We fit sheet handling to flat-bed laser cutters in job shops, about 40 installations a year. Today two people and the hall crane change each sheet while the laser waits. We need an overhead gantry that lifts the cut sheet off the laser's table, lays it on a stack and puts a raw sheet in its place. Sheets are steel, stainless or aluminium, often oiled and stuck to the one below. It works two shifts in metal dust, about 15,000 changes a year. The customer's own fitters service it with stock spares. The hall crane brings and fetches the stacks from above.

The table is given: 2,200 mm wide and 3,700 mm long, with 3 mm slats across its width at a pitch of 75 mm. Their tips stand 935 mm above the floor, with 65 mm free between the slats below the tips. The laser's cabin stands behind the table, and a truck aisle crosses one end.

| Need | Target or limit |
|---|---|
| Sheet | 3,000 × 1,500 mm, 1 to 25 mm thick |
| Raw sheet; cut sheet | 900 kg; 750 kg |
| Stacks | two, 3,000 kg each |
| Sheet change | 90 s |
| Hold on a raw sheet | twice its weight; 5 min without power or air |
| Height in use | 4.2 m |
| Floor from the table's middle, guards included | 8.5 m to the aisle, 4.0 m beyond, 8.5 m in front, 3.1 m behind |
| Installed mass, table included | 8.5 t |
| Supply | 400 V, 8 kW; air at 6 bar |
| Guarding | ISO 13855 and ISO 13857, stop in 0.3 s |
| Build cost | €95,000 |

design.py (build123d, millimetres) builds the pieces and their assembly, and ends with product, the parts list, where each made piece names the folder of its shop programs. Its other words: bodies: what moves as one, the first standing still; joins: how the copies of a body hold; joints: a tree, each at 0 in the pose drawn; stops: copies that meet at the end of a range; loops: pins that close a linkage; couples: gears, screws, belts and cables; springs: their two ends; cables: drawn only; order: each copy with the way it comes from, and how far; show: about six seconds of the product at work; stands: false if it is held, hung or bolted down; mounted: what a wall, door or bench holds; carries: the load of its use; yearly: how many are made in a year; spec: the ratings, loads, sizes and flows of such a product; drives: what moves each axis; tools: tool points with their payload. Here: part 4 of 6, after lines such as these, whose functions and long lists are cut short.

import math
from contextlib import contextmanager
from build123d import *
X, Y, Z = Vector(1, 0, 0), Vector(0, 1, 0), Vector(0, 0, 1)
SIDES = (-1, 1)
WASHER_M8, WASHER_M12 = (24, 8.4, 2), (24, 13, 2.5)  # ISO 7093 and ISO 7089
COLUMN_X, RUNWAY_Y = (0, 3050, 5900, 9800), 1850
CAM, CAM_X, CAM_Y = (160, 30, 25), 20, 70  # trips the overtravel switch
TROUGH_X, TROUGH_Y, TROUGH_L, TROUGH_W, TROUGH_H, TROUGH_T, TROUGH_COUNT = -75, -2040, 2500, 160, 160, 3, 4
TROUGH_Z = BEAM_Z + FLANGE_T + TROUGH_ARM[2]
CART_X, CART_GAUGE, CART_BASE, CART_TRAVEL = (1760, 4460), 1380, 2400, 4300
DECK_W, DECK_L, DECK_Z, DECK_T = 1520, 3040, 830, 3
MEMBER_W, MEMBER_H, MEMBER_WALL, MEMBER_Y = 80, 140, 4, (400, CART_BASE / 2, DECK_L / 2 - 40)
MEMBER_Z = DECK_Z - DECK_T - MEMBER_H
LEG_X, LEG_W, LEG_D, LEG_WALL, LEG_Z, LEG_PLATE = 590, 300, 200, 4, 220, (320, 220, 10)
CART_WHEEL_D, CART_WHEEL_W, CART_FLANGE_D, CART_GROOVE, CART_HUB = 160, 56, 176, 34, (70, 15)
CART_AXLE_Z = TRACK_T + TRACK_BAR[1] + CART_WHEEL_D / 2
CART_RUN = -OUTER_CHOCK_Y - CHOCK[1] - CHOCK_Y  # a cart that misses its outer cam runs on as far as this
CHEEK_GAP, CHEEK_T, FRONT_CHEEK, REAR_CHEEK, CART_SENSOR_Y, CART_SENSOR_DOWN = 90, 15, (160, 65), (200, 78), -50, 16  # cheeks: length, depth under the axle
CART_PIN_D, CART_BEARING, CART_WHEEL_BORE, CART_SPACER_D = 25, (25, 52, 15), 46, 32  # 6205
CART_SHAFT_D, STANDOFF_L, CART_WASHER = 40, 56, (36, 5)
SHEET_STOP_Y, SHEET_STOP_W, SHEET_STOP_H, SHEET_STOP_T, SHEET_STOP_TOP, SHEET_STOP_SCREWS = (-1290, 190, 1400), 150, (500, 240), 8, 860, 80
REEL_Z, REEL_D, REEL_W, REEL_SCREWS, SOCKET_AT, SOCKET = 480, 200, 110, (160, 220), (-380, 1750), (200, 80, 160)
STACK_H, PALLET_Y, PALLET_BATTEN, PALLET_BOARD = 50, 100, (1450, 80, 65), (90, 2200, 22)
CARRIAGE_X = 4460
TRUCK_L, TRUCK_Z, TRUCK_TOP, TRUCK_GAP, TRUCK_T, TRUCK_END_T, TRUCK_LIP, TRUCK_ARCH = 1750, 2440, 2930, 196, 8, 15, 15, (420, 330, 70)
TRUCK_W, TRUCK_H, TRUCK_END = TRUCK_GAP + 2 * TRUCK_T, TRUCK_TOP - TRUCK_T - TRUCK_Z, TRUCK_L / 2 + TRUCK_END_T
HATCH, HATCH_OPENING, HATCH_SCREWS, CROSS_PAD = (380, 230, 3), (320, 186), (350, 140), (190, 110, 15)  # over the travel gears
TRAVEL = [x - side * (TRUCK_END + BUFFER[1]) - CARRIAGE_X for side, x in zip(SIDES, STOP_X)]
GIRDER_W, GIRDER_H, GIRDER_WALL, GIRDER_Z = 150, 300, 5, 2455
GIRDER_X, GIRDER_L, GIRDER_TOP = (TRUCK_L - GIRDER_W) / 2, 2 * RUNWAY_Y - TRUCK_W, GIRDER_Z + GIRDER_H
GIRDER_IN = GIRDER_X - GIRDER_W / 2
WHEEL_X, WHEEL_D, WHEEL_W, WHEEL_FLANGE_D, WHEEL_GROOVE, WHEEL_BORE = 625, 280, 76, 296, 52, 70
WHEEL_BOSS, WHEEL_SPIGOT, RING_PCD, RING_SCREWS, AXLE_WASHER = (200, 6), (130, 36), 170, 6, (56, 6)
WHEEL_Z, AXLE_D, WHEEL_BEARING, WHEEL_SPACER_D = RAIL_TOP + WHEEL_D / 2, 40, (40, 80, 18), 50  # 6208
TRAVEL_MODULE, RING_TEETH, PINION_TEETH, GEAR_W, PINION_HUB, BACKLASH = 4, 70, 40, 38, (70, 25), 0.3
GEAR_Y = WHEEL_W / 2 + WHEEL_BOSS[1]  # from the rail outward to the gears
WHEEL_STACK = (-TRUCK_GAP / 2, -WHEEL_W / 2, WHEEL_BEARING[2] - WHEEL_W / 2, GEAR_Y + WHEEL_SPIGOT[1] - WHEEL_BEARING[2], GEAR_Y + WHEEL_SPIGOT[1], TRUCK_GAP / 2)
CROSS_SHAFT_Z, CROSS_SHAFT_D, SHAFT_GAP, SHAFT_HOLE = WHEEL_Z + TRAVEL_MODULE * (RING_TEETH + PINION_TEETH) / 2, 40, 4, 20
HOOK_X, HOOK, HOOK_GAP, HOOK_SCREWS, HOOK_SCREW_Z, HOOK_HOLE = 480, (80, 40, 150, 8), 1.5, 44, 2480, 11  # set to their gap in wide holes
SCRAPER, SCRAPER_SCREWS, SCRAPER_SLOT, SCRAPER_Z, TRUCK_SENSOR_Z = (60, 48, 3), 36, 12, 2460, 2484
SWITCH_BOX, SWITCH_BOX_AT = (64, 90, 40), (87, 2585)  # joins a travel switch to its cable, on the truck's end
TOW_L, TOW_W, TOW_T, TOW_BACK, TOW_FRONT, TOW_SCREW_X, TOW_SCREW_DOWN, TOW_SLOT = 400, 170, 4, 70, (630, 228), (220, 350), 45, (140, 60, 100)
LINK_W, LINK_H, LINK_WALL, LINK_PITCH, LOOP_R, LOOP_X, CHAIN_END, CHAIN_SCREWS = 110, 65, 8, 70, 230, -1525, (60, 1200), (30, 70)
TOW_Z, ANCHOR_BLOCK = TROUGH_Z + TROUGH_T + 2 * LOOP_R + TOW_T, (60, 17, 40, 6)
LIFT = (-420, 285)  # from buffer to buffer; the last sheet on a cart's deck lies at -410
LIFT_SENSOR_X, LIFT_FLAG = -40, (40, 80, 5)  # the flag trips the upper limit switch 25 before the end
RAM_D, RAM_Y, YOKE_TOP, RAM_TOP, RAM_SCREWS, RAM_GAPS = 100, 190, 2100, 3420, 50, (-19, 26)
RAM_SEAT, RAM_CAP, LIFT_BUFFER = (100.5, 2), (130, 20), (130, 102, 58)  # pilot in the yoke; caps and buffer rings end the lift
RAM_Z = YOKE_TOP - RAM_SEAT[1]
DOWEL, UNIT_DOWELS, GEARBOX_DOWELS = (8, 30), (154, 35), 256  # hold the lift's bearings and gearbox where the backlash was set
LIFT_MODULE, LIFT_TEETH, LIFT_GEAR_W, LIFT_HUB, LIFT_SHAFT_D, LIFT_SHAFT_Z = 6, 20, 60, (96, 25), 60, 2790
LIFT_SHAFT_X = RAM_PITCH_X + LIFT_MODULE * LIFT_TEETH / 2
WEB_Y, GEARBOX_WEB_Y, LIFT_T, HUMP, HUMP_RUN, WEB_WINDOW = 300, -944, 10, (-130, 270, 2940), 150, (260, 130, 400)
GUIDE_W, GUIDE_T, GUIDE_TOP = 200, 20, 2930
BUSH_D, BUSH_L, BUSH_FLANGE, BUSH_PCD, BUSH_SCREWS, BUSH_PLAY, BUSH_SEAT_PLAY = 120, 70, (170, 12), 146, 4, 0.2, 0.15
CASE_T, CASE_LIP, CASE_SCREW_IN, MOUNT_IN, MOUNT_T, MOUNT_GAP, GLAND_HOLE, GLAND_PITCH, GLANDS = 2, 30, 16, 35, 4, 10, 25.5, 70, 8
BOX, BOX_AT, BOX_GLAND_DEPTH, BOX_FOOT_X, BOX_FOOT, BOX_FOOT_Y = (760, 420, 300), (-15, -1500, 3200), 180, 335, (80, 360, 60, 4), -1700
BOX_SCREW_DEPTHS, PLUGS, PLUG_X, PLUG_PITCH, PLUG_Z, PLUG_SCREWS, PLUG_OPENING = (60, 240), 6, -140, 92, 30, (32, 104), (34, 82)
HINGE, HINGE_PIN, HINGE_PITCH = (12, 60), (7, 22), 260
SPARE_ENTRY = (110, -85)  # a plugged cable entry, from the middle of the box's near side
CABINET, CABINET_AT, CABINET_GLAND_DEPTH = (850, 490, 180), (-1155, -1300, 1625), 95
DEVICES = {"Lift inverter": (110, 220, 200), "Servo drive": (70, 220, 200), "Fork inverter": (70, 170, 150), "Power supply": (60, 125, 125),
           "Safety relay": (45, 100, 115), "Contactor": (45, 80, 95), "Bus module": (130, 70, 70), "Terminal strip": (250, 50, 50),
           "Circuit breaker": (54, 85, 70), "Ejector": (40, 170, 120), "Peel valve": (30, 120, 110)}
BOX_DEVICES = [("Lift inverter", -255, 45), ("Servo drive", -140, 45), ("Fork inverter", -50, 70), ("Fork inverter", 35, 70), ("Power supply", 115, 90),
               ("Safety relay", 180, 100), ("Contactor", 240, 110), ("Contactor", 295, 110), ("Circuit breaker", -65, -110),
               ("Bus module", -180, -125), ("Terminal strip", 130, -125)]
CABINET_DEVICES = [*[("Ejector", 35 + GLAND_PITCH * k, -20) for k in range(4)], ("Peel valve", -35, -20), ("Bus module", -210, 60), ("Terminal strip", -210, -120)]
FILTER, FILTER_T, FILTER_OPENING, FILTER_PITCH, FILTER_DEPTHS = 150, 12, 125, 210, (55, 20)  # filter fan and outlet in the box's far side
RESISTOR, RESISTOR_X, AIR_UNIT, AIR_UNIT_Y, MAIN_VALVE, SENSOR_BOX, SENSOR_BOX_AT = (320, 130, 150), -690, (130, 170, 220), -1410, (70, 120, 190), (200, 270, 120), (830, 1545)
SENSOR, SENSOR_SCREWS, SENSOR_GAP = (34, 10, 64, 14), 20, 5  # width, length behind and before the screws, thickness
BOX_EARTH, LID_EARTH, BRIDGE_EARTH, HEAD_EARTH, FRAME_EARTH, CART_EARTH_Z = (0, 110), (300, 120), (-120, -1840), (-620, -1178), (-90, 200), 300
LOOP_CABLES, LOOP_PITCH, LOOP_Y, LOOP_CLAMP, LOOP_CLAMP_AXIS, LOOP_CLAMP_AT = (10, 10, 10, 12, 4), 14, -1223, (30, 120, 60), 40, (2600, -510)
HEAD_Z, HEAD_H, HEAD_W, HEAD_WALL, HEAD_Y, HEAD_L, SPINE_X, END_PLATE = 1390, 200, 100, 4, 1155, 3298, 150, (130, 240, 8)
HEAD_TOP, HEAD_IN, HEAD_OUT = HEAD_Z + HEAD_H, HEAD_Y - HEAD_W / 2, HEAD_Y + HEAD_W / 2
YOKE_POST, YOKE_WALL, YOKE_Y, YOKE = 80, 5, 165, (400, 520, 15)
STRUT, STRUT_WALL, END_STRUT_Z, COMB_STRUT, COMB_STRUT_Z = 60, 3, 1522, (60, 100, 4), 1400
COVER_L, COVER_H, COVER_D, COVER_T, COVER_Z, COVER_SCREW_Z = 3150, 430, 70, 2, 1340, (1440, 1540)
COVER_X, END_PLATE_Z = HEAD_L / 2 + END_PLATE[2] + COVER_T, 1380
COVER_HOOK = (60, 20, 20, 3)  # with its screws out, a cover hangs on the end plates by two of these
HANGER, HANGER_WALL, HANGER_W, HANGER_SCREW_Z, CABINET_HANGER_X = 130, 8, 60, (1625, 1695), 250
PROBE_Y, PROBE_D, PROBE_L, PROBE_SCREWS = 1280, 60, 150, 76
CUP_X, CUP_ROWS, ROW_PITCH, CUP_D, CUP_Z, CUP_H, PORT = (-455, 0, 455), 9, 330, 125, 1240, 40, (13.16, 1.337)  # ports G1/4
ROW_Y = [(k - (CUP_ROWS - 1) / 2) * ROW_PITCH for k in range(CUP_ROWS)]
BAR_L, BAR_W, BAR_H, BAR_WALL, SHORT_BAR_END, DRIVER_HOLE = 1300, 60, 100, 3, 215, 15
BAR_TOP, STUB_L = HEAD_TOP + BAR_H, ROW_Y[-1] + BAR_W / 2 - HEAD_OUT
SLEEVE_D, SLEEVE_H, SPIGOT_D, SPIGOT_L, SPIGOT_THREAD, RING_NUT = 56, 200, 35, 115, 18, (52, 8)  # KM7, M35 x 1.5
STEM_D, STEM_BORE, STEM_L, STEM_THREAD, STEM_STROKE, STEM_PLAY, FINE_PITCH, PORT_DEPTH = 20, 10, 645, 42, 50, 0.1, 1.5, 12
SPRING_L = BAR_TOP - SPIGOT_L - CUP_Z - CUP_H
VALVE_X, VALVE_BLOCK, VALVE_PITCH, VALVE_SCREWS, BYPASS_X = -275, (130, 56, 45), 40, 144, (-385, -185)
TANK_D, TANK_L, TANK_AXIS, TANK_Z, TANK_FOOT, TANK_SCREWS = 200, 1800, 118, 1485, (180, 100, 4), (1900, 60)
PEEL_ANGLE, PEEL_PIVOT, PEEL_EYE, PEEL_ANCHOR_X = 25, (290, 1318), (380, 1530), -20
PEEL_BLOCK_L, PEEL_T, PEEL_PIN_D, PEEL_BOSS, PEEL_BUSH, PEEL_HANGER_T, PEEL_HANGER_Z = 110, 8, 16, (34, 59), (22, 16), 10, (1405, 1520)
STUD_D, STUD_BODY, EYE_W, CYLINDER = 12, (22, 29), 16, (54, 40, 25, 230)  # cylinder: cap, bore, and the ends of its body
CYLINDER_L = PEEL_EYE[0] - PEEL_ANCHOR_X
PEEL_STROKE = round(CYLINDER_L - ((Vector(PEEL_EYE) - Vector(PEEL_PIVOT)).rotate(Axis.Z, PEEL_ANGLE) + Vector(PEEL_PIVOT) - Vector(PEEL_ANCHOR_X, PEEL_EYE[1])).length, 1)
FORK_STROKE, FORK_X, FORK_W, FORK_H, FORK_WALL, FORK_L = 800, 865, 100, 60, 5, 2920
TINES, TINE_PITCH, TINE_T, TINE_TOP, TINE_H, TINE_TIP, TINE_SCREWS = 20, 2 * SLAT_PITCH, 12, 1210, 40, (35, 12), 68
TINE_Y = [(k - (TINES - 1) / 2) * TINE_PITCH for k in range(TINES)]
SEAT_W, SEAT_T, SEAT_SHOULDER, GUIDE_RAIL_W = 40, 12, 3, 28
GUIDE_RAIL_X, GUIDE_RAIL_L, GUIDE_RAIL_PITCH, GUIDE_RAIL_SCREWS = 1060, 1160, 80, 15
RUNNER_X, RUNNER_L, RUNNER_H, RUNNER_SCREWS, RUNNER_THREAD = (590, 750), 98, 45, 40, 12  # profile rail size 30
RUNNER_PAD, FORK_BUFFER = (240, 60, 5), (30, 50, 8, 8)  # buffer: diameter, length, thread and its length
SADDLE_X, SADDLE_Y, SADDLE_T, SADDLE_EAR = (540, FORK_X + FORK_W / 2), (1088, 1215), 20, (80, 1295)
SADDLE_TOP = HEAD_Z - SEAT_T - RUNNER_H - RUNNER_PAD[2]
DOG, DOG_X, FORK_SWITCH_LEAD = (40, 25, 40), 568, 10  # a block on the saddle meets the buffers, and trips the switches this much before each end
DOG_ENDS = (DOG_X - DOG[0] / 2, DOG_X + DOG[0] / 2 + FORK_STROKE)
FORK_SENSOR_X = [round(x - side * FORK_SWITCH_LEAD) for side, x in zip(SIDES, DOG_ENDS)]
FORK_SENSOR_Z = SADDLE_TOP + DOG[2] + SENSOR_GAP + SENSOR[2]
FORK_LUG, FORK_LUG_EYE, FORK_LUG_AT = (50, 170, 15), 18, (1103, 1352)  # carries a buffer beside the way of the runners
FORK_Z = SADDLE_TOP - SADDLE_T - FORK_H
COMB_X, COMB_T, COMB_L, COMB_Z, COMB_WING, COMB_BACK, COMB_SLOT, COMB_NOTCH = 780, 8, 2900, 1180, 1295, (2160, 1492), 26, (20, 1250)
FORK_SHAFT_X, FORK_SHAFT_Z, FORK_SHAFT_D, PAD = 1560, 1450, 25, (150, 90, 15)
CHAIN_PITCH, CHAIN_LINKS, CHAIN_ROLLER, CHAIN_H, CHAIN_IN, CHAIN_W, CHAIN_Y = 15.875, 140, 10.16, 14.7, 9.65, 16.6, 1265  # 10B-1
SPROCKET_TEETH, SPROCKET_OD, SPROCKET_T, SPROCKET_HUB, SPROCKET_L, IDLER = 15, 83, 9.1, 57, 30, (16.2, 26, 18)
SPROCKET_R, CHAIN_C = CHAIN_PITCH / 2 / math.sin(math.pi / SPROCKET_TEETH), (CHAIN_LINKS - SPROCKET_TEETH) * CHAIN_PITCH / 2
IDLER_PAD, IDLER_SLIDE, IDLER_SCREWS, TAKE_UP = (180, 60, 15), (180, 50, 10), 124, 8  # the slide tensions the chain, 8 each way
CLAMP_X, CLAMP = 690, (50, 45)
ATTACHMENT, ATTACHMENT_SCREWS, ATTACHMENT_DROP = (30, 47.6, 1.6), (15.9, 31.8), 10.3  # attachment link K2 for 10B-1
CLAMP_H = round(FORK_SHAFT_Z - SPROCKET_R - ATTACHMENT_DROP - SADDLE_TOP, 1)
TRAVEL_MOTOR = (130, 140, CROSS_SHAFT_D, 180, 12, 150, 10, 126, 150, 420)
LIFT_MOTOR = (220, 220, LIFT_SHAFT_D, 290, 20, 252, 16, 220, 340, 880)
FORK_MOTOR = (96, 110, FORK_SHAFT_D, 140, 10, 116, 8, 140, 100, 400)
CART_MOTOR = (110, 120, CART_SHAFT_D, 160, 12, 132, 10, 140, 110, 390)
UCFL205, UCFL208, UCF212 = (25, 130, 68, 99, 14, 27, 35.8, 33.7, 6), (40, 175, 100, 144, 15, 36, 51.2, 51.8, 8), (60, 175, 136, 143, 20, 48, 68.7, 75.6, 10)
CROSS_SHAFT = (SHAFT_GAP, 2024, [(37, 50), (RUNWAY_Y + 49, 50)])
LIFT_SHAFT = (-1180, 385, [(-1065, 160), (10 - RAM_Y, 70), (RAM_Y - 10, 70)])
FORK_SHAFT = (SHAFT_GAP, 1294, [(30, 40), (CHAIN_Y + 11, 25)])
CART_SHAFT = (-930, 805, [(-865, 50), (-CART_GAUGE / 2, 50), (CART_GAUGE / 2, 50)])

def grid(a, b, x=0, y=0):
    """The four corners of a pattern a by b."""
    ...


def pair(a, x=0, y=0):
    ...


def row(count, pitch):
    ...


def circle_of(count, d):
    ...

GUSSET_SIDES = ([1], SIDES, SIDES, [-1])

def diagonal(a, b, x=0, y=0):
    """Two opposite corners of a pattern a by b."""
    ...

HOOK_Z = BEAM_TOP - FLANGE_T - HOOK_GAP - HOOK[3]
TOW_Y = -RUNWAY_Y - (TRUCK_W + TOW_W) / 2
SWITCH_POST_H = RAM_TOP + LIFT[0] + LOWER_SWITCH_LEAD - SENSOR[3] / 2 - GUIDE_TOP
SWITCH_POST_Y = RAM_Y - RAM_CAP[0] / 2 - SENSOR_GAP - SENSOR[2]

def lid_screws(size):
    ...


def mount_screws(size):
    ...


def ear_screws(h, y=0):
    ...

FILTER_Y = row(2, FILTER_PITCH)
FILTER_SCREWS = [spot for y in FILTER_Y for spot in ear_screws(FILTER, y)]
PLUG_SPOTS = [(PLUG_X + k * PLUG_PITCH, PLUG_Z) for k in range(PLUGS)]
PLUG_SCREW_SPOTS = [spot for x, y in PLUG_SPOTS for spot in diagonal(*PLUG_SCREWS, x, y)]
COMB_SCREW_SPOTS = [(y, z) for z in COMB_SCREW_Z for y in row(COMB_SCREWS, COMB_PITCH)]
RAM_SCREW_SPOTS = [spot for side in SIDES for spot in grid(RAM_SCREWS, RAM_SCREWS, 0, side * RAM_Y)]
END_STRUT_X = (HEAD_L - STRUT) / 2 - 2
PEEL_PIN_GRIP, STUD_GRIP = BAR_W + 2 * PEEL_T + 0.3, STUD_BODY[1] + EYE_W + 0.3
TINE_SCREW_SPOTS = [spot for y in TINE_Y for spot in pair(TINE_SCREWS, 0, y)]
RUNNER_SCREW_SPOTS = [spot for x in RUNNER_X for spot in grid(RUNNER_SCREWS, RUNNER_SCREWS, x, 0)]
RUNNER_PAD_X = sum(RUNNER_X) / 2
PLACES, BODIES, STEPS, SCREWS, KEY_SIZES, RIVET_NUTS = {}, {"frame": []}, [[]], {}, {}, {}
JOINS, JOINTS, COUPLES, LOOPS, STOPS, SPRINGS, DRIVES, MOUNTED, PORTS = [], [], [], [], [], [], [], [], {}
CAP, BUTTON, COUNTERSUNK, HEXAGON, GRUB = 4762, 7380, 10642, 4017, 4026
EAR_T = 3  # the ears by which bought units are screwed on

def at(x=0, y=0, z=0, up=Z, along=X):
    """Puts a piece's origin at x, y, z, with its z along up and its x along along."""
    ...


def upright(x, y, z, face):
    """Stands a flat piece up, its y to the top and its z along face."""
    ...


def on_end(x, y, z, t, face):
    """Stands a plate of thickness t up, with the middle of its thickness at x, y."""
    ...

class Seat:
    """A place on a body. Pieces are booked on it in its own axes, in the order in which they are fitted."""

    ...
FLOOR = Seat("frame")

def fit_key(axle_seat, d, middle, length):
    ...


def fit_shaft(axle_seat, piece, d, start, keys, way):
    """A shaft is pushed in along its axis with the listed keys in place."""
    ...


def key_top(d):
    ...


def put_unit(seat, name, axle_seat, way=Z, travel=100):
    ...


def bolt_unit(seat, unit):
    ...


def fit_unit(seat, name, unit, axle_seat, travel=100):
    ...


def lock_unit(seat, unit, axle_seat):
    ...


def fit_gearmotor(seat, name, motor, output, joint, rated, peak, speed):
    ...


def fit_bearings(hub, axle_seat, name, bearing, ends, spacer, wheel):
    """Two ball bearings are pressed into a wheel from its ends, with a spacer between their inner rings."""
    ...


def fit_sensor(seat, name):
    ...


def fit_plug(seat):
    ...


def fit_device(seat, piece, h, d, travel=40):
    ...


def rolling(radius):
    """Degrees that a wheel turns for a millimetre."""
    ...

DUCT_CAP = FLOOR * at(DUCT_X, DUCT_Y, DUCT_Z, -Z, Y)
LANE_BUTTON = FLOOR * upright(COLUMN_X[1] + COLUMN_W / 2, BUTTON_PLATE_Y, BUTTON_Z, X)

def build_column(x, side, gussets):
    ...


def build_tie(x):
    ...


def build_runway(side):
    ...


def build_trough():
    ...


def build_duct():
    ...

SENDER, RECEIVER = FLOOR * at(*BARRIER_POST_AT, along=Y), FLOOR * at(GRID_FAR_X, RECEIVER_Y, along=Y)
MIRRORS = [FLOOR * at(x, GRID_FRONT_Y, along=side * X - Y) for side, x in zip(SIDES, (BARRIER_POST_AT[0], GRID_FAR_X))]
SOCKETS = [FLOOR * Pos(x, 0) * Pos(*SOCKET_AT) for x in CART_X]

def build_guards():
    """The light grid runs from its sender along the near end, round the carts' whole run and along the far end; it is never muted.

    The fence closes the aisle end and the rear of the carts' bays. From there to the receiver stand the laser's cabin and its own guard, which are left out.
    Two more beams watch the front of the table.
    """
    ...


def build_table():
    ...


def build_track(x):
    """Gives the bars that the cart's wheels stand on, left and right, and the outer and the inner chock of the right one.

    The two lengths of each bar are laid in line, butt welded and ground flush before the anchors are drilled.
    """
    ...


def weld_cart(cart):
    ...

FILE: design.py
def build_cart(name, x):
    (bars, chocks), cheeks = build_track(x), CHEEK_GAP / 2 + CHEEK_T
    cart = (FLOOR * Pos(x, 0)).slide(name, name, -Y, (0, CART_RUN), lifts_off=True)
    with cart.aside("cart"):
        deck, left_side, reel_leg = weld_cart(cart)
        for side, word, bar in zip(SIDES, ("left", "right"), bars):
            pin = cart * at(side * CART_GAUGE / 2, -CART_BASE / 2, CART_AXLE_Z, side * X, Z)
            hub = pin.hinge(f"{name} {word} wheel")
            with cart.aside("cart wheel", -Z, 200):
                wheel = hub.fit("Cart wheel")
                fit_bearings(hub, pin, "Bearing 6205", CART_BEARING, (-CART_WHEEL_W / 2, CART_WHEEL_W / 2), "Cart middle spacer", wheel)
            pin.fit("Cart side spacer", Pos(0, 0, -CHEEK_GAP / 2), Pos(0, 0, CART_WHEEL_W / 2), way=-X)
            pin.fit("Cart pin", Pos(0, 0, cheeks), travel=120)
            tail = pin * at(z=-cheeks, up=-Z)
            tail.fit("Cart pin washer", travel=20)
            tail.screw(HEXAGON, 10, 25, z=CART_WASHER[1])
            COUPLES.append({"follows": hub.body, "drive": name, "between": wheel + [bar], "friction": True})
        rear = (cart * at(0, CART_BASE / 2, CART_AXLE_Z, X, Z)).hinge(f"{name} axle")
        hubs = [rear * at(z=side * CART_GAUGE / 2, up=-side * Z) for side in SIDES]
        start, _, (motor_key, *wheel_keys) = CART_SHAFT
        inner, outer = [[cart * upright(side * (CART_GAUGE / 2 + way * cheeks), CART_BASE / 2, CART_AXLE_Z, way * side * X) for side in SIDES] for way in SIDES]
        wheels = []
        with cart.aside("axle", -Z, 200):  # each wheel runs between two bearings, so that the shaft's end stays straight in the gearbox
            rear.fit("Cart shaft", Pos(0, 0, start))
            for seat, hub, key in zip(inner, hubs, wheel_keys):
                put_unit(seat, "UCFL208", rear, -Z, 400)
                fit_key(rear, CART_SHAFT_D, *key)
                wheels += hub.fit("Cart drive wheel", way=-Z, travel=300)
                hub.grub(6, 12, CART_SHAFT_D / 2, (CART_WHEEL_W + CART_HUB[1]) / 2, -X)
        for seat in outer:
            put_unit(seat, "UCFL208", rear, travel=200)
        for seat in outer + inner:
            bolt_unit(seat, UCFL208)
            lock_unit(seat, UCFL208, rear)
        fit_key(rear, CART_SHAFT_D, *motor_key)
        seat, bolts = cart * at(-CART_GAUGE / 2 - cheeks - STANDOFF_L, CART_BASE / 2, CART_AXLE_Z, -X, Z), grid(CART_MOTOR[5], CART_MOTOR[5])
        seat.fit("Motor standoff", *[Pos(a, b, -STANDOFF_L) for a, b in bolts])
        fit_gearmotor(seat, "Cart gearmotor", CART_MOTOR, seat.on(rear), name, 2600, 5200, 167)
        seat.screw(CAP, 10, 80, bolts, CART_MOTOR[4])
        COUPLES.append({"follows": rear.body, "drive": name, "between": [wheels[0], bars[0]], "friction": True})
        STOPS.extend([{"joint": name, "at": 0, "between": [wheels[1], chocks[1]]}, {"joint": name, "at": CART_RUN, "between": wheel + chocks[:1]}])
        for y, length in zip(SHEET_STOP_Y, ("Long", "Short", "Short")):
            stop = cart * upright(-DECK_W / 2, y, MEMBER_Z + MEMBER_H / 2, -X)
            stop.rivet(8, MEMBER_WALL, left_side, pair(SHEET_STOP_SCREWS))
            stop.fit(f"{length} sheet stop")
            stop.screw(CAP, 8, 20, pair(SHEET_STOP_SCREWS), SHEET_STOP_T)
        reel = PORTS[f"{name} reel"] = cart * upright(LEG_W / 2 - LEG_X, CART_BASE / 2, REEL_Z, X)
        reel.rivet(8, LEG_WALL, reel_leg, diagonal(*REEL_SCREWS))
        reel.fit("Cable reel")
        reel.screw(CAP, 8, 16, diagonal(*REEL_SCREWS), 4)
        fit_sensor(cart * upright(CART_GAUGE / 2 - cheeks, CART_SENSOR_Y - CART_BASE / 2, CART_AXLE_Z - CART_SENSOR_DOWN, -X), f"{name} switch")
    return cart, deck

# ---------------------------------------------------------------- bridge

def weld_bridge(bridge):
    girders = bridge.fit("Girder", *[at(side * GIRDER_X, 0, GIRDER_Z, Z, -side * X) for side in SIDES])
    webs = bridge.fit("Lift web", *[on_end(0, side * (WEB_Y + LIFT_T / 2), GIRDER_Z, LIFT_T, -Y) for side in SIDES], travel=400, weld=girders)
    gearbox_web = bridge.fit("Gearbox web", upright(0, GEARBOX_WEB_Y, GIRDER_Z, -Y), travel=400, weld=girders)
    for z, way in ((GIRDER_Z, -Z), (GUIDE_TOP - GUIDE_T, Z)):
        guide = bridge.fit("Guide plate", at(z=z, along=Y), way=way, weld=webs)
    bridge.fit("Switch post", Pos(0, SWITCH_POST_Y, GUIDE_TOP), weld=guide)
    bridge.fit("Travel motor plate", upright(WHEEL_X, -TRAVEL_MOTOR[1] / 2, CROSS_SHAFT_Z, -Y), travel=300, weld=girders[1:])
    for side, outer in zip(SIDES, ("Front truck side", "Rear truck side")):
        truck, offset = bridge * Pos(0, side * RUNWAY_Y), side * (TRUCK_GAP + TRUCK_T) / 2
        sides = truck.fit("Inner truck side", on_end(0, -offset, TRUCK_Z, TRUCK_T, -Y), way=side * Y, weld=girders)
        sides += truck.fit(outer, on_end(0, offset, TRUCK_Z, TRUCK_T, -Y), way=side * Y)
        (truck * upright(WHEEL_X, side * TRUCK_W / 2, CROSS_SHAFT_Z, side * Y)).fit("Cross bearing pad", weld=sides[1:])
        ends = [truck.fit("Truck end", on_end(end * (TRUCK_L + TRUCK_END_T) / 2, 0, TRUCK_Z, TRUCK_END_T, -side * X), way=end * X, weld=sides)[0] for end in SIDES]
        lid = truck.fit("Truck lid", Pos(0, 0, TRUCK_TOP - TRUCK_T), weld=sides + ends)
        if side < 0:
            (bridge * Pos(*BRIDGE_EARTH, TRUCK_TOP)).earth("bridge", lid)
            for x, _ in pair(2 * BOX_FOOT_X, BOX_AT[0]):
                foot = bridge.fit("Box foot", Pos(x, BOX_FOOT_Y, TRUCK_TOP), weld=lid)
                bridge.rivet(8, BOX_FOOT[3], foot, [(x, BOX_AT[1] - depth) for depth in BOX_SCREW_DEPTHS], TRUCK_TOP + BOX_FOOT[2])
    bridge.fit("Loop clamp", at(-GIRDER_IN, LOOP_Y, LOOP_CLAMP_AT[0], X, -Z), way=X, weld=girders[:1])
    return webs + gearbox_web


def build_lift(bridge, head, webs):
    """Gives a lower bush. The shaft's bearings are set for backlash and the gearbox is hung on the shaft; then each is bolted, reamed and dowelled to its web."""
    bushes = []
    for z, way in ((GIRDER_Z, -Z), (GUIDE_TOP, Z)):
        for side in SIDES:
            seat = bridge * at(0, side * RAM_Y, z, way)
            with seat.aside("bush"):
                bushes += seat.fit("Guide bush")
                seat.fit("Grease nipple", at(-BUSH_FLANGE[0] / 2, 0, BUSH_FLANGE[1] / 2, -X, Z), way=-X, travel=20)
            seat.screw(CAP, 8, 25, circle_of(BUSH_SCREWS, BUSH_PCD), BUSH_FLANGE[1])
            if z == GUIDE_TOP:
                buffer = seat.fit("Lift buffer", Pos(0, 0, BUSH_FLANGE[1]), glue=bushes[-1:])
    fit_sensor(bridge * at(LIFT_SENSOR_X, 0, GIRDER_Z, -Z, Y), "upper lift switch")
    fit_sensor(bridge * at(0, SWITCH_POST_Y, GUIDE_TOP + SWITCH_POST_H, Z, -X), "lower lift switch")
    rams = head.fit("Round rack", *[Pos(0, side * RAM_Y, RAM_Z) for side in SIDES], travel=900)
    caps = head.fit("Ram cap", *[Pos(0, side * RAM_Y, RAM_TOP) for side in SIDES])
    head.screw(HEXAGON, 16, 50, [(0, side * RAM_Y) for side in SIDES], RAM_TOP + RAM_CAP[1])
    STOPS.append({"joint": "lift", "at": LIFT[0], "between": caps[1:] + buffer})
    line = bridge * Pos(LIFT_SHAFT_X, 0, LIFT_SHAFT_Z)
    spindle = (line * at(up=Y)).hinge("lift shaft")
    units = [line * upright(0, side * (WEB_Y + LIFT_T), 0, side * Y) for side in SIDES]
    hubs = [spindle * at(z=side * (RAM_Y + LIFT_GEAR_W / 2), up=-side * Z) for side in SIDES]
    start, end, (motor_key, *pinion_keys) = LIFT_SHAFT
    housings = fit_unit(units[0], "UCF212", UCF212, spindle)
    pinions = [hub.fit("Lift pinion", way=X, travel=200)[0] for hub in hubs]
    fit_shaft(spindle, "Lift shaft", LIFT_SHAFT_D, start, pinion_keys, (RUNWAY_Y + TRUCK_W - start) * Z)
    housings += fit_unit(units[1], "UCF212", UCF212, spindle)
    for unit, hub, housing, web in zip(units, hubs, housings, webs):
        unit.fit("Dowel", *[Pos(x, y, -LIFT_T) for x, y in pair(UNIT_DOWELS[0], y=UNIT_DOWELS[1])], travel=60, press=[housing, web])
        lock_unit(unit, UCF212, spindle)
        hub.grub(10, 12, key_top(LIFT_SHAFT_D), LIFT_GEAR_W + LIFT_HUB[1] / 2 - 2)
    fit_key(spindle, LIFT_SHAFT_D, *motor_key)
    face = line * Pos(0, GEARBOX_WEB_Y - LIFT_T)
    seat = face * at(up=-Y, along=Z)
    case = fit_gearmotor(seat, "Lift gearmotor", LIFT_MOTOR, face.on(spindle) * at(up=-Y), "lift", 28000, 42000, 134)
    seat.bolt(grid(LIFT_MOTOR[5], LIFT_MOTOR[5]), LIFT_MOTOR[4], LIFT_MOTOR[4] + LIFT_T)
    seat.fit("Dowel", *[Pos(0, y, -LIFT_T) for y, _ in pair(GEARBOX_DOWELS)], travel=60, press=case + webs[-1:])
    COUPLES.append({"follows": spindle.body, "drive": "lift", "ratio": rolling(LIFT_MODULE * LIFT_TEETH / 2), "between": [pinions[0], rams[0]]})
    return bushes[:1]


def build_wheel(truck, side, end, name):
    """Gives the wheel, or its gear ring if it has one."""
    pin = truck * at(end * WHEEL_X, 0, WHEEL_Z, side * Y)
    hub = pin.hinge(name)
    with truck.aside("wheel", -Z, 300):
        wheel = hub.fit("Wheel")
        fit_bearings(hub, pin, "Bearing 6208", WHEEL_BEARING, (WHEEL_STACK[1], WHEEL_STACK[4]), "Middle wheel spacer", wheel)
        if end > 0:
            wheel = hub.fit("Gear ring", Pos(0, 0, GEAR_Y), travel=50)
            hub.screw(CAP, 10, 55, circle_of(RING_SCREWS, RING_PCD), GEAR_Y + GEAR_W)
        pin.fit("Inner wheel spacer", Pos(0, 0, WHEEL_STACK[0]), way=-Z)
        pin.fit("Outer wheel spacer", Pos(0, 0, WHEEL_STACK[4]))  # faced to suit the welded truck
    pin.fit("Wheel axle", Pos(0, 0, TRUCK_W / 2), travel=TRUCK_W + 10)
    tail = pin * at(z=-TRUCK_W / 2, up=-Z)
    tail.fit("Axle washer", travel=20)
    tail.screw(HEXAGON, 12, 30, z=AXLE_WASHER[1])
    return wheel


def build_travel(bridge, runways):
    line = bridge * Pos(WHEEL_X, 0, CROSS_SHAFT_Z)
    spindle = (line * at(up=Y, along=-Z)).hinge("cross shaft")
    seat = line * at(y=-TRAVEL_MOTOR[1] / 2, up=Y, along=Z)
    fit_gearmotor(seat, "Travel gearmotor", TRAVEL_MOTOR, spindle * Pos(0, 0, -TRAVEL_MOTOR[1] / 2), "travel", 2820, 7000, 500)
    seat.screw(CAP, 10, 25, grid(TRAVEL_MOTOR[5], TRAVEL_MOTOR[5]), TRAVEL_MOTOR[4])
    start, end, keys = CROSS_SHAFT
    for side, word, (rail, rack) in zip(SIDES, ("front", "rear"), runways):
        half, truck = spindle * at(up=side * Z), bridge * Pos(0, side * RUNWAY_Y)
        hub = half * at(z=RUNWAY_Y + GEAR_Y + GEAR_W, up=-Z)
        pinion_copy = hub.fit("Travel pinion", way=X, travel=450)
        fit_shaft(half, "Cross shaft", CROSS_SHAFT_D, start, keys, end * Z)
        hub.grub(8, 10, key_top(CROSS_SHAFT_D), GEAR_W + PINION_HUB[1] / 2 - 2)
        unit = truck * upright(WHEEL_X, side * (TRUCK_W / 2 + CROSS_PAD[2]), CROSS_SHAFT_Z, side * Y)
        fit_unit(unit, "UCFL208", UCFL208, spindle)
        lock_unit(unit, UCFL208, spindle)
        idle, ring_copy = build_wheel(truck, side, -1, f"{word} wheel"), build_wheel(truck, side, 1, f"{word} drive wheel")
        COUPLES.append({"follows": f"{word} wheel", "drive": "travel", "between": idle + [rail], "friction": True})
        COUPLES.append({"follows": f"{word} drive wheel", "drive": "travel", "ratio": side * rolling(WHEEL_D / 2), "between": ring_copy + [rack]})
        hatch = truck * Pos(WHEEL_X, 0, TRUCK_TOP)
        hatch.fit("Hatch")
        hatch.screw(BUTTON, 6, 10, grid(*HATCH_SCREWS), HATCH[2])
        if side < 0:
            COUPLES.append({"follows": spindle.body, "drive": f"{word} drive wheel", "ratio": RING_TEETH / PINION_TEETH, "between": pinion_copy + ring_copy})
        for way in SIDES:
            face = truck * upright(way * TRUCK_END, 0, 0, way * X)
            face.fit("Scraper", Pos(0, SCRAPER_Z), travel=20)
            face.screw(BUTTON, 5, 8, pair(SCRAPER_SCREWS, y=SCRAPER_Z), SCRAPER[2])
            if side < 0:
                fit_sensor(truck * upright(way * TRUCK_END, CAM_Y, TRUCK_SENSOR_Z, way * X), f"travel switch {way}")
                fit_device(truck * upright(way * TRUCK_END, *SWITCH_BOX_AT, way * X), "Switch box", SWITCH_BOX[1], 4)


def build_case(seat, name, size, sides, gland_side, gland_depth, earth=None, hinges=()):
    """The empty case with its glands. sides: for left and right, the piece and the places of its weld nuts; hinges go on the right one."""
    body = seat.fit(f"{name} body")
    seat.fit("Weld boss", *[Pos(x, y, CASE_T) for x, y in mount_screws(size)], travel=size[2], weld=body)
    seat.fit("Weld nut", *[at(x, y, size[2] - 2 * CASE_T, -Z) for x, y in lid_screws(size)], way=-Z, travel=20, weld=body)
    for side, (piece, nuts) in zip(SIDES, sides):
        end = seat * at(side * (size[0] / 2 - CASE_T), 0, (size[2] - CASE_T) / 2, side * X, Z)
        wall = end.fit(piece, weld=body)
        if nuts:
            end.fit("Weld nut", *[at(x, y, 0, -Z) for x, y in nuts], way=-Z, travel=20, weld=wall)
    if hinges:
        seat.fit("Hinge pin", *hinges, way=X, weld=wall)
    if earth:
        (seat * upright(earth[0], CASE_T - size[1] / 2, earth[1], Y)).earth(name.lower(), body, [Vector(seat.way()) * size[2]])
    wall = seat * at(0, gland_side * size[1] / 2, gland_depth, gland_side * Y)
    wall.fit("Gland", *[Pos(x, 0) for x in row(GLANDS, GLAND_PITCH)], travel=20)
    wall.fit("Gland nut", *[at(x, 0, -CASE_T, -Z) for x in row(GLANDS, GLAND_PITCH)], way=-Z, travel=20)


def fill_case(seat, name, size, devices):
    face = CASE_T + MOUNT_GAP + MOUNT_T
    seat.fit(f"{name} mounting plate", Pos(0, 0, face - MOUNT_T), travel=size[2])
    seat.screw(CAP, 5, 12, mount_screws(size), face)
    for piece, x, y in devices:
        fit_device(seat * Pos(x, y, face), piece, DEVICES[piece][1], 4, size[2])


def build_controls(bridge):
    box = PORTS["box"] = bridge * upright(*BOX_AT, -Y)
    hinges = [at((BOX[0] + HINGE[0]) / 2, y, BOX[2] - CASE_T, Y) for y in row(2, HINGE_PITCH)]
    near_side = box * at(-BOX[0] / 2, 0, (BOX[2] - CASE_T) / 2, -X, Z)
    with bridge.aside("control box"):
        build_case(box, "Box", BOX, [("Box valve side", ear_screws(MAIN_VALVE[1])), ("Box fan side", FILTER_SCREWS)], -1, BOX_GLAND_DEPTH, BOX_EARTH, hinges)
        near_side.fit("Blanking plug", Pos(SPARE_ENTRY), travel=20)
        near_side.fit("Gland nut", at(*SPARE_ENTRY, -CASE_T, -Z), way=-Z, travel=20)
    spots = [(side * BOX_FOOT_X, depth) for side in SIDES for depth in BOX_SCREW_DEPTHS]
    (box * upright(0, CASE_T - BOX[1] / 2, 0, Y)).screw(BUTTON, 8, 16, spots, then=[-BOX[2] * Y])
    fill_case(box, "Box", BOX, BOX_DEVICES)
    with box.aside("box lid", Y, HINGE_PIN[1] + 5, [-100 * Y]):  # it hangs open on its hinges while its connectors are wired to the strip
        lid = box.fit("Box lid", Pos(0, 0, BOX[2] - CASE_T))
        box.fit("Hinge socket", *hinges, way=X, weld=lid)
        (box * at(*LID_EARTH, BOX[2] - CASE_T, -Z)).earth("lid", lid)
        box.rivet(4, CASE_T, lid, PLUG_SCREW_SPOTS, BOX[2])
        for x, y in PLUG_SPOTS:
            fit_plug(box * Pos(x, y, BOX[2]))
    box.screw(BUTTON, 5, 8, lid_screws(BOX), BOX[2])
    for piece, y, depth in zip(("Filter fan", "Outlet filter"), FILTER_Y, FILTER_DEPTHS):
        fit_device(box * at(BOX[0] / 2, y, (BOX[2] - CASE_T) / 2, X, Z), piece, FILTER, 5, depth + 10)
    fit_device(bridge * at(RESISTOR_X, -RUNWAY_Y, TRUCK_TOP, Z, Y), "Brake resistor", RESISTOR[0], 5)
    fit_device(bridge * Pos(-GIRDER_X, AIR_UNIT_Y, GIRDER_TOP), "Air unit", AIR_UNIT[1], 5)
    fit_device(near_side, "Main valve", MAIN_VALVE[1], 5)


# ---------------------------------------------------------------- head

HALVES = {"right": Location(), "left": Rot(0, 0, 180)}
IDLER_X, PEEL_Y, HANGER_Y = FORK_SHAFT_X - CHAIN_C, ROW_Y[-1], CABINET_AT[1]
STUD_Y = PEEL_Y + BAR_W / 2 + PEEL_T


def weld_head(head):
    spines = head.fit("Spine", *[at(side * SPINE_X, 0, HEAD_Z, Z, side * X) for side in SIDES])
    beams = [head.fit("Head beam", at(0, side * HEAD_Y, HEAD_Z, Z, -side * X), way=side * Y, weld=spines)[0] for side in SIDES]
    nuts = [(8, HEAD_WALL, [spine], [(side * SPINE_X, y) for y in ROW_Y[1:-1]], HEAD_TOP) for side, spine in zip(SIDES, spines)]
    for side, beam in zip(SIDES, beams):
        stubs = head.fit("Spine stub", *[at(x, side * (HEAD_OUT + STUB_L / 2), HEAD_Z, Z, side * X) for x, _ in pair(2 * SPINE_X)], way=side * Y, weld=[beam])
        nuts += [(8, HEAD_WALL, [stub], [(way * SPINE_X, side * ROW_Y[-1])], HEAD_TOP) for way, stub in zip(SIDES, stubs)]
    comb_struts = []
    for turn, near in zip(HALVES.values(), (beams, beams[::-1])):
        half = head * turn
        comb_struts += half.fit("Comb strut", Pos(COMB_X - COMB_STRUT[0] / 2, 0, COMB_STRUT_Z), way=-Z, weld=beams)
        strut = half.fit("Strut", Pos(END_STRUT_X, 0, END_STRUT_Z), weld=beams)
        half.fit("Fork motor plate", upright(FORK_SHAFT_X, -FORK_MOTOR[1] / 2, FORK_SHAFT_Z, -Y), way=-X, weld=strut)
        for side, beam in zip(SIDES, near):
            half.fit("Head end plate", upright(HEAD_L / 2, side * HEAD_Y, END_PLATE_Z, X), way=X, weld=[beam])
            half.fit("Rail seat", at(GUIDE_RAIL_X, side * HEAD_Y, HEAD_Z, -Z), way=-Z, weld=[beam])
            half.fit("Bearing pad", upright(FORK_SHAFT_X, side * HEAD_OUT, FORK_SHAFT_Z, side * Y), way=side * Y, weld=[beam])
            half.fit("Idler pad", upright(IDLER_X, side * HEAD_OUT, FORK_SHAFT_Z, side * Y), way=side * Y, weld=[beam])
            lugs = [x + way * (FORK_BUFFER[1] + FORK_LUG[2] / 2) for way, x in zip(SIDES, DOG_ENDS)]
            half.fit("Fork lug", *[on_end(x, side * FORK_LUG_AT[0], FORK_LUG_AT[1], FORK_LUG[2], side * X) for x in lugs], way=-side * Y, weld=[beam])
    posts = [head.fit("Yoke post", Pos(side * SPINE_X, y * YOKE_Y, HEAD_TOP), weld=[spine])[0] for side, spine in zip(SIDES, spines) for y in SIDES]
    yoke = head.fit("Yoke plate", Pos(0, 0, YOKE_TOP - YOKE[2]), weld=posts)
    head.fit("Lift flag", upright(LIFT_SENSOR_X - SENSOR[2] - SENSOR_GAP, 0, YOKE_TOP, -X), weld=yoke)
    head.fit("Loop clamp", Pos(LOOP_CLAMP_AT[1], LOOP_Y, HEAD_TOP), weld=beams[:1])
    (head * Pos(*HEAD_EARTH, HEAD_TOP)).earth("head", beams[:1])
    head.fit("Hanger", *[Pos(x, HANGER_Y, HEAD_TOP) for x, _ in [*pair(2 * CABINET_HANGER_X, CABINET_AT[0]), SENSOR_BOX_AT]], weld=beams[:1])
    hanger = head.fit("Peel hanger", on_end(PEEL_PIVOT[0], PEEL_Y, PEEL_PIVOT[1], PEEL_HANGER_T, -Y), way=X, weld=stubs[1:])
    boss = head.fit("Peel boss", at(PEEL_PIVOT[0], PEEL_Y - PEEL_BOSS[1] / 2, PEEL_PIVOT[1], Y), way=Y, weld=hanger)
    plate = head.fit("Peel plate", upright(0, STUD_Y, HEAD_Z + HEAD_H / 2, -Y), way=Y, weld=stubs)
    head.fit("Cylinder stud", at(PEEL_ANCHOR_X, STUD_Y, PEEL_EYE[1], Y), way=Y, weld=plate)
    for nut_row in nuts:
        head.rivet(*nut_row)
    return boss, comb_struts, spines, yoke


def build_fork(half, word, strut):
    name, start, end, (motor_key, sprocket_key) = f"{word} fork", *FORK_SHAFT
    fork, line = half.slide(name, name, X, (0, FORK_STROKE)), half * Pos(FORK_SHAFT_X, 0, FORK_SHAFT_Z)
    spindle = (line * at(up=Y, along=Z)).hinge(f"{name} shaft")
    seat = line * at(y=-FORK_MOTOR[1] / 2, up=Y, along=-X)
    fit_gearmotor(seat, "Fork gearmotor", FORK_MOTOR, spindle * Pos(0, 0, -FORK_MOTOR[1] / 2), name, 3400, 6400, 185)
    seat.screw(CAP, 8, 20, grid(FORK_MOTOR[5], FORK_MOTOR[5]), FORK_MOTOR[4])
    chains, sprockets, links = [], [], []
    for side in SIDES:
        track = half * at(0, side * HEAD_Y, HEAD_Z - SEAT_T, -Z)
        track.fit("Guide rail", Pos(GUIDE_RAIL_X, 0))
        track.screw(CAP, 8, 25, [(GUIDE_RAIL_X + x, 0) for x in row(GUIDE_RAIL_SCREWS, GUIDE_RAIL_PITCH)], 14)
        for x in RUNNER_X[::-1]:
            track.on(fork).fit("Runner", Pos(x, 0), way=-X, travel=x - GUIDE_RAIL_X + (GUIDE_RAIL_L + RUNNER_L) / 2 + 5)
        buffers = [(half * upright(x + way * FORK_BUFFER[1], side * FORK_LUG_AT[0], FORK_LUG_AT[1], -way * X)).fit("Fork buffer", travel=15) for way, x in zip(SIDES, DOG_ENDS)]
        outward = spindle * at(up=side * Z)
        fit_shaft(outward, "Fork shaft", FORK_SHAFT_D, start, [motor_key], end * Z)
        unit = line * upright(0, side * (HEAD_OUT + PAD[2]), 0, side * Y)
        fit_unit(unit, "UCFL205", UCFL205, spindle)
        lock_unit(unit, UCFL205, spindle)
        fit_key(outward, FORK_SHAFT_D, *sprocket_key)
        sprocket = outward.fit("Sprocket", Pos(0, 0, CHAIN_Y), travel=50)
        outward.grub(6, 12, key_top(FORK_SHAFT_D), CHAIN_Y + SPROCKET_L / 2)
        pad = half * upright(IDLER_X, side * (HEAD_OUT + IDLER_PAD[2]), FORK_SHAFT_Z, side * Y)
        with pad.aside("idler slide"):
            slide = pad.fit("Idler slide")
            pad.fit("Idler post", Pos(0, 0, IDLER_SLIDE[2]), weld=slide)
        pad.fit("Washer M12", *[Pos(x, y, IDLER_SLIDE[2]) for x, y in pair(IDLER_SCREWS)], travel=20)
        pad.screw(HEXAGON, 12, 25, pair(IDLER_SCREWS), IDLER_SLIDE[2] + WASHER_M12[2])
        stud = half * at(IDLER_X, side * CHAIN_Y, FORK_SHAFT_Z, side * Y, -Z)
        wheel = stud.hinge(f"{name} idler {len(chains) + 1}")
        idler = stud.put(wheel.book("Idler") + stud.book("Idler ring"), travel=30)
        stud.screw(CAP, 16, 40, z=IDLER[2] / 2)
        chain = line.book("Chain", at(y=side * CHAIN_Y, up=Y, along=-X))
        STEPS[-1].append({"put": chain, "in_place": "wound"})
        COUPLES.append({"follows": wheel.body, "drive": spindle.body, "between": idler[:1] + sprocket, "belt": chain[0]})
        links += fork.fit("Attachment link", Pos(CLAMP_X, side * CHAIN_Y, SADDLE_TOP + CLAMP_H), way=-Z)
        chains, sprockets = chains + chain, sprockets + sprocket
    comb = half * upright(COMB_X, 0, COMB_Z, X)
    spots = [(y, z - COMB_Z) for y, z in COMB_SCREW_SPOTS]
    comb.rivet(8, COMB_STRUT[2], [strut], spots)
    comb.fit("Comb", way=-Y, travel=350)
    comb.screw(CAP, 8, 20, spots, COMB_T)
    with fork.aside("fork", X, FORK_STROKE / 2, [-300 * Z]):
        beam = fork.fit("Fork beam", Pos(FORK_X, 0, FORK_Z))
        for side in SIDES:
            saddle = fork.fit("Saddle", at(0, side * HEAD_Y, SADDLE_TOP - SADDLE_T * (side > 0), side * Z), weld=beam)
            fork.fit("Clamp post", Pos(CLAMP_X, side * CHAIN_Y, SADDLE_TOP), weld=saddle)
            fork.fit("Runner pad", Pos(RUNNER_PAD_X, side * HEAD_Y, SADDLE_TOP), weld=saddle)
            dog = fork.fit("Fork dog", Pos(DOG_X, side * HEAD_IN, SADDLE_TOP), weld=saddle)
        fork.fit("Tine", *[on_end(FORK_X, y, FORK_Z, TINE_T, -Y) for y in TINE_Y], way=-Z)
        (fork * Pos(FORK_X, 0, FORK_Z)).screw(CAP, 6, 20, TINE_SCREW_SPOTS, FORK_WALL)
    for side in SIDES:
        (fork * at(0, side * HEAD_Y, SADDLE_TOP - SADDLE_T, -Z)).screw(CAP, 8, 35, RUNNER_SCREW_SPOTS)
        fork.screw(CAP, 5, 10, grid(*ATTACHMENT_SCREWS, CLAMP_X, side * CHAIN_Y), SADDLE_TOP + CLAMP_H + ATTACHMENT[2])
    STOPS.extend({"joint": name, "at": stroke, "between": dog + buffer} for stroke, buffer in zip((0, FORK_STROKE), buffers))
    COUPLES.append({"follows": spindle.body, "drive": name, "ratio": -rolling(SPROCKET_R), "between": [sprockets[0], links[0]], "belt": chains[0]})


def build_cup(bar):
    """bar: the place of the sleeve, on top of its bar."""
    name, cup_z = f"stem {len(SPRINGS) + 1}", CUP_Z + CUP_H - BAR_TOP
    stem = bar.slide(name, name, Z, (0, STEM_STROKE))  # it can also turn as far as its hose lets it
    sleeve = bar.fit("Stem sleeve", travel=SPIGOT_L + 10)
    bar.fit("Ring nut", at(z=-BAR_H, up=-Z), way=-Z, travel=30)
    with stem.aside("stem", -Z, STEM_L - SPRING_L + 10):
        cup = stem.fit("Peel cup" if bar.body == "peel" else "Cup", Pos(0, 0, cup_z))
        stem.fit("Stem", Pos(0, 0, cup_z), travel=20)
        tube = stem.fit("Stop tube", Pos(0, 0, cup_z), travel=STEM_L + 10, rests=cup)
        spring = stem.fit("Stem spring", Pos(0, 0, cup_z), travel=STEM_L + 10)
    nut_copy = stem.fit("Stop nut", Pos(0, 0, SLEEVE_H), travel=50)
    elbow = PORTS[name] = stem * at(z=cup_z + STEM_L, along=-Y)
    elbow.fit("Elbow", travel=15)
    SPRINGS.append({"copy": spring[0], "from": [bar.body, bar.point(0, 0, -SPIGOT_L)], "to": [name, bar.point(0, 0, cup_z)]})
    STOPS.extend([{"joint": name, "at": 0, "between": nut_copy + sleeve}, {"joint": name, "at": STEM_STROKE, "between": tube + sleeve}])


def build_peel(head, boss):
    pivot = head * at(PEEL_PIVOT[0], PEEL_Y, PEEL_PIVOT[1], -Y)
    for side in SIDES:
        pivot.fit("Peel bush", at(z=side * PEEL_BOSS[1] / 2, up=-side * Z), way=side * Z, travel=25, press=boss)
    hub = pivot.hinge("peel", range=[0, PEEL_ANGLE])
    arm = head.on(hub)
    with arm.aside("peel arm", X, 150):
        block = arm.fit("Peel block", Pos(CUP_X[-1], PEEL_Y, HEAD_TOP))
        for side in (1, -1):
            cheek_copy = hub.fit("Peel cheek", Pos(0, 0, side * (BAR_W + PEEL_T) / 2 - PEEL_T / 2), way=side * Z, weld=block)
        arm.fit("Cylinder stud", at(PEEL_EYE[0], STUD_Y, PEEL_EYE[1], Y), way=Y, weld=cheek_copy)
    pin = hub * at(z=BAR_W / 2 + PEEL_T, up=-Z)
    pin.fit("Peel pin", way=-Z, travel=PEEL_PIN_GRIP + 10)
    pin.fit("Pin clip", Pos(0, 0, PEEL_PIN_GRIP), way=-X, travel=30)
    barrel = (head * at(PEEL_ANCHOR_X, STUD_Y + STUD_BODY[1] + EYE_W / 2, PEEL_EYE[1], Y)).hinge("peel barrel", range=[-15, 15])
    rod = barrel.slide("peel rod", "peel rod", -X, (0, PEEL_STROKE))
    cylinder = barrel.put(barrel.book("Cylinder barrel") + rod.book("Cylinder rod"), travel=30)
    for seat, x in ((head, PEEL_ANCHOR_X), (arm, PEEL_EYE[0])):
        seat.fit("Stud clip", at(x, STUD_Y + STUD_GRIP, PEEL_EYE[1], Y, -Z), travel=30)
    LOOPS.append({"between": [rod.body, arm.body], "at": rod.point(CYLINDER_L, 0), "axis": rod.way()})
    DRIVES.append({"joint": "peel", "by": cylinder, "rated": 120, "peak": 130, "speed": 25})
    PORTS["cylinder"] = barrel
    return arm


def build_head(head):
    """Gives one of the buffers on its yoke."""
    boss, comb_struts, spines, yoke = weld_head(head)
    buffers = head.fit("Lift buffer", *[Pos(0, side * RAM_Y, YOKE_TOP) for side in SIDES], glue=yoke)
    for side, spine in zip(SIDES, spines):
        tank = head * upright(side * (SPINE_X + HEAD_W / 2), 0, TANK_Z, side * X)
        tank.rivet(8, HEAD_WALL, [spine], grid(*TANK_SCREWS))
        tank.fit("Vacuum tank", way=Y, travel=250)
        tank.screw(CAP, 8, 16, grid(*TANK_SCREWS), TANK_FOOT[2])
    arm = build_peel(head, boss)
    for y in ROW_Y:
        bar = head * Pos(0, y, HEAD_TOP)
        tube = bar.fit("Short cup bar" if y == PEEL_Y else "Cup bar")
        bar.rivet(4, BAR_WALL, tube, pair(VALVE_SCREWS, VALVE_X), BAR_H)
        bar.screw(CAP, 8, 16, pair(2 * SPINE_X), BAR_WALL)
        bar.fit("Valve block", Pos(VALVE_X, 0, BAR_H))
        bar.screw(CAP, 4, 10, pair(VALVE_SCREWS, VALVE_X), BAR_H + EAR_T)
        for x in CUP_X:
            build_cup((arm if (x, y) == (CUP_X[-1], PEEL_Y) else head) * Pos(x, y, BAR_TOP))
    probe = PORTS["probe"] = head * at(-SPINE_X, -PROBE_Y, HEAD_Z, -Z, Y)
    probe.fit("Thickness probe")
    probe.screw(CAP, 4, 8, pair(PROBE_SCREWS), EAR_T)
    for (word, turn), strut in zip(HALVES.items(), comb_struts):
        build_fork(head * turn, word, strut)
    for x in [side * x for side in SIDES for x in FORK_SENSOR_X]:
        fit_sensor(head * upright(x, -HEAD_IN, FORK_SENSOR_Z, Y), f"fork switch {x}")
    cabinet = PORTS["cabinet"] = head * upright(*CABINET_AT, -Y)
    with cabinet.aside("valve cabinet"):
        build_case(cabinet, "Cabinet", CABINET, [("Cabinet side", []), ("Cabinet vent side", ear_screws(FILTER))], 1, CABINET_GLAND_DEPTH)
    cabinet.screw(BUTTON, 8, 12, [(side * CABINET_HANGER_X, z - CABINET_AT[2]) for side in SIDES for z in HANGER_SCREW_Z], CASE_T)
    fill_case(cabinet, "Cabinet", CABINET, CABINET_DEVICES)
    cabinet.fit("Cabinet lid", Pos(0, 0, CABINET[2] - CASE_T))
    cabinet.screw(BUTTON, 5, 8, lid_screws(CABINET), CABINET[2])
    fit_device(cabinet * at(CABINET[0] / 2, 0, (CABINET[2] - CASE_T) / 2, X, Z), "Outlet filter", FILTER, 5, FILTER_DEPTHS[1] + 10)
    box = PORTS["sensor box"] = head * upright(SENSOR_BOX_AT[0], HANGER_Y, SENSOR_BOX_AT[1], -Y)
    box.fit("Sensor box")
    box.screw(BUTTON, 8, 12, [(0, z - SENSOR_BOX_AT[1]) for z in HANGER_SCREW_Z], 2)
    for turn in HALVES.values():
        cover = head * turn * upright(COVER_X, 0, COVER_Z + COVER_H / 2, -X)
        with cover.aside("cover", Y, COVER_HOOK[2], [Vector(cover.way(-Z)) * 100]):
            skin = cover.fit("Cover")
            for side in SIDES:
                cover.fit("Cover end", at(side * (COVER_L / 2 - COVER_T), 0, COVER_D / 2, side * X, -side * Z), way=side * X, weld=skin)
                rest = END_PLATE_Z + END_PLATE[1] + COVER_HOOK[3] - COVER_Z - COVER_H / 2
                cover.fit("Cover hook", at(side * HEAD_Y, rest, COVER_T + COVER_HOOK[1], -Z), weld=skin)
        (head * turn * upright(COVER_X, 0, 0, X)).screw(BUTTON, 8, 12, [(side * HEAD_Y, z) for side in SIDES for z in COVER_SCREW_Z])
    return buffers[:1]

def build_carriage(runways, buffers):
    bridge = (FLOOR * Pos(CARRIAGE_X, 0)).slide("travel", "bridge", X, TRAVEL)
    head = bridge.slide("lift", "head", Z, LIFT)  # the controller opens the forks before it lowers the cups onto a stack
    with bridge.aside("carriage", Z, 1600):
        bush = build_lift(bridge, head, weld_bridge(bridge))
        build_travel(bridge, runways)
        build_controls(bridge)
        with head.aside("head", -Z):
            STOPS.append({"joint": "lift", "at": LIFT[1], "between": build_head(head) + bush})
        (head * at(z=YOKE_TOP - YOKE[2], up=-Z)).screw(CAP, 12, 40, RAM_SCREW_SPOTS)
    for side in SIDES:
        for x, _ in pair(2 * HOOK_X):
            hook = bridge * at(x, side * (RUNWAY_Y - TRUCK_W / 2 - HOOK[3]), HOOK_Z, Z, side * X)
            hook.fit("Hook", way=-Y, travel=60)
            back = hook * upright(0, 0, HOOK_SCREW_Z - HOOK_Z, -Y)
            back.fit("Washer M8", *[Pos(spot) for spot in pair(HOOK_SCREWS)], travel=20)
            back.screw(CAP, 8, 20, pair(HOOK_SCREWS), WASHER_M8[2])
    bridge.fit("Energy chain", Pos(LOOP_X, TROUGH_Y, TROUGH_Z + TROUGH_T), travel=200)
    arm = bridge.fit("Tow arm", at(0, TOW_Y, TOW_Z, -Z), travel=TOW_FRONT[1])
    bridge.fit("Tow edge guard", Pos(TOW_SLOT[0], TROUGH_Y, TOW_Z), travel=20, glue=arm)
    (bridge * upright(0, TOW_Y + TOW_W / 2 - TOW_T, TOW_Z - TOW_SCREW_DOWN, -Y)).screw(BUTTON, 8, 12, [(x, 0) for x in TOW_SCREW_X])
    bridge.screw(CAP, 6, 12, [(CHAIN_SCREWS[0], y) for y, _ in pair(CHAIN_SCREWS[1], TROUGH_Y)], TOW_Z)
    STOPS.extend({"joint": "travel", "at": end, "between": [f"Truck end-{k}", buffer]} for k, end, buffer in zip((1, 2), TRAVEL, buffers))
    return bridge, head


def build_plant():
    for side in SIDES:
        for x, gussets in zip(COLUMN_X, GUSSET_SIDES):
            build_column(x, side, gussets)
    for x in COLUMN_X[1:3]:
        build_tie(x)
    (front, buffers), (rear, _) = build_runway(-1), build_runway(1)
    build_trough()
    for k, (x, load, y) in enumerate(zip(CART_X, ("Pallet", "Sheet stack"), (PALLET_Y, 0)), 1):
        cart, deck = build_cart(f"cart {k}", x)
        cart.fit(load, Pos(0, y, DECK_Z), rests=deck)
    build_table()
    build_duct()
    build_guards()
    return build_carriage((front, rear), buffers)


BRIDGE, HEAD = build_plant()

# ================================================================ cables and hoses

CABLES, LEAD, HOSE, EARTH = [], "#4c4d50 plastic", "#d9d8d0 plastic", "#7c9a2e plastic"
GLAND_X, GLAND_TIP = row(GLANDS, GLAND_PITCH), 30  # glands that take several cables have an insert with a hole for each
BOX_FACE, LOOP_Z = CASE_T + MOUNT_GAP + MOUNT_T, HEAD_TOP + LOOP_CLAMP_AXIS


def cable(d, finish, *way):
    """A way is a list of corners, each in the axes of the seat named before it. Corners are rounded at four diameters, or at a fourth number."""
    corners = []
    for item in way:
        if isinstance(item, Seat):
            seat = item
        elif not corners or (Vector(seat.point(*item[:3])) - corners[-1][1]).length > 1:
            corners.append((seat.body, Vector(seat.point(*item[:3])), item[3] if len(item) > 3 else 4 * d))
    legs = [b[1] - a[1] for a, b in zip(corners, corners[1:])]
    room = [leg.length * (0.95 if k in (0, len(legs) - 1) else 0.49) for k, leg in enumerate(legs)]
    through = [(*corners[0][:2], legs[0])]
    for k, (body, spot, radius) in enumerate(corners[1:-1]):
        reach = min(max(radius * math.tan(math.radians(legs[k].get_angle(legs[k + 1])) / 2), d), room[k], room[k + 1])
        through += [(body, spot - legs[k].normalized() * reach, legs[k]), (body, spot + legs[k + 1].normalized() * reach, legs[k + 1])]
    through.append((*corners[-1][:2], legs[-1]))
    CABLES.append({"d": d, "finish": finish, "through": [[body, [round(v, 1) for v in spot], [round(v, 3) for v in heading.normalized()]] for body, spot, heading in through]})


def into(port, lead_in=60):
    """The last leg of a way, square onto a terminal."""
    return PORTS[port], (0, 0, lead_in), (0, 0, 0)


def device_terminal(devices, k):
    name, x, y = devices[k]
    return x, y - DEVICES[name][1] / 3, BOX_FACE + DEVICES[name][2] - 5


def jumper(case, d, start, end, level):
    """A wire from one terminal in a case to another, over the devices."""
    cable(d, LEAD, case, start, (*start[:2], level), (*end[:2], level), end)
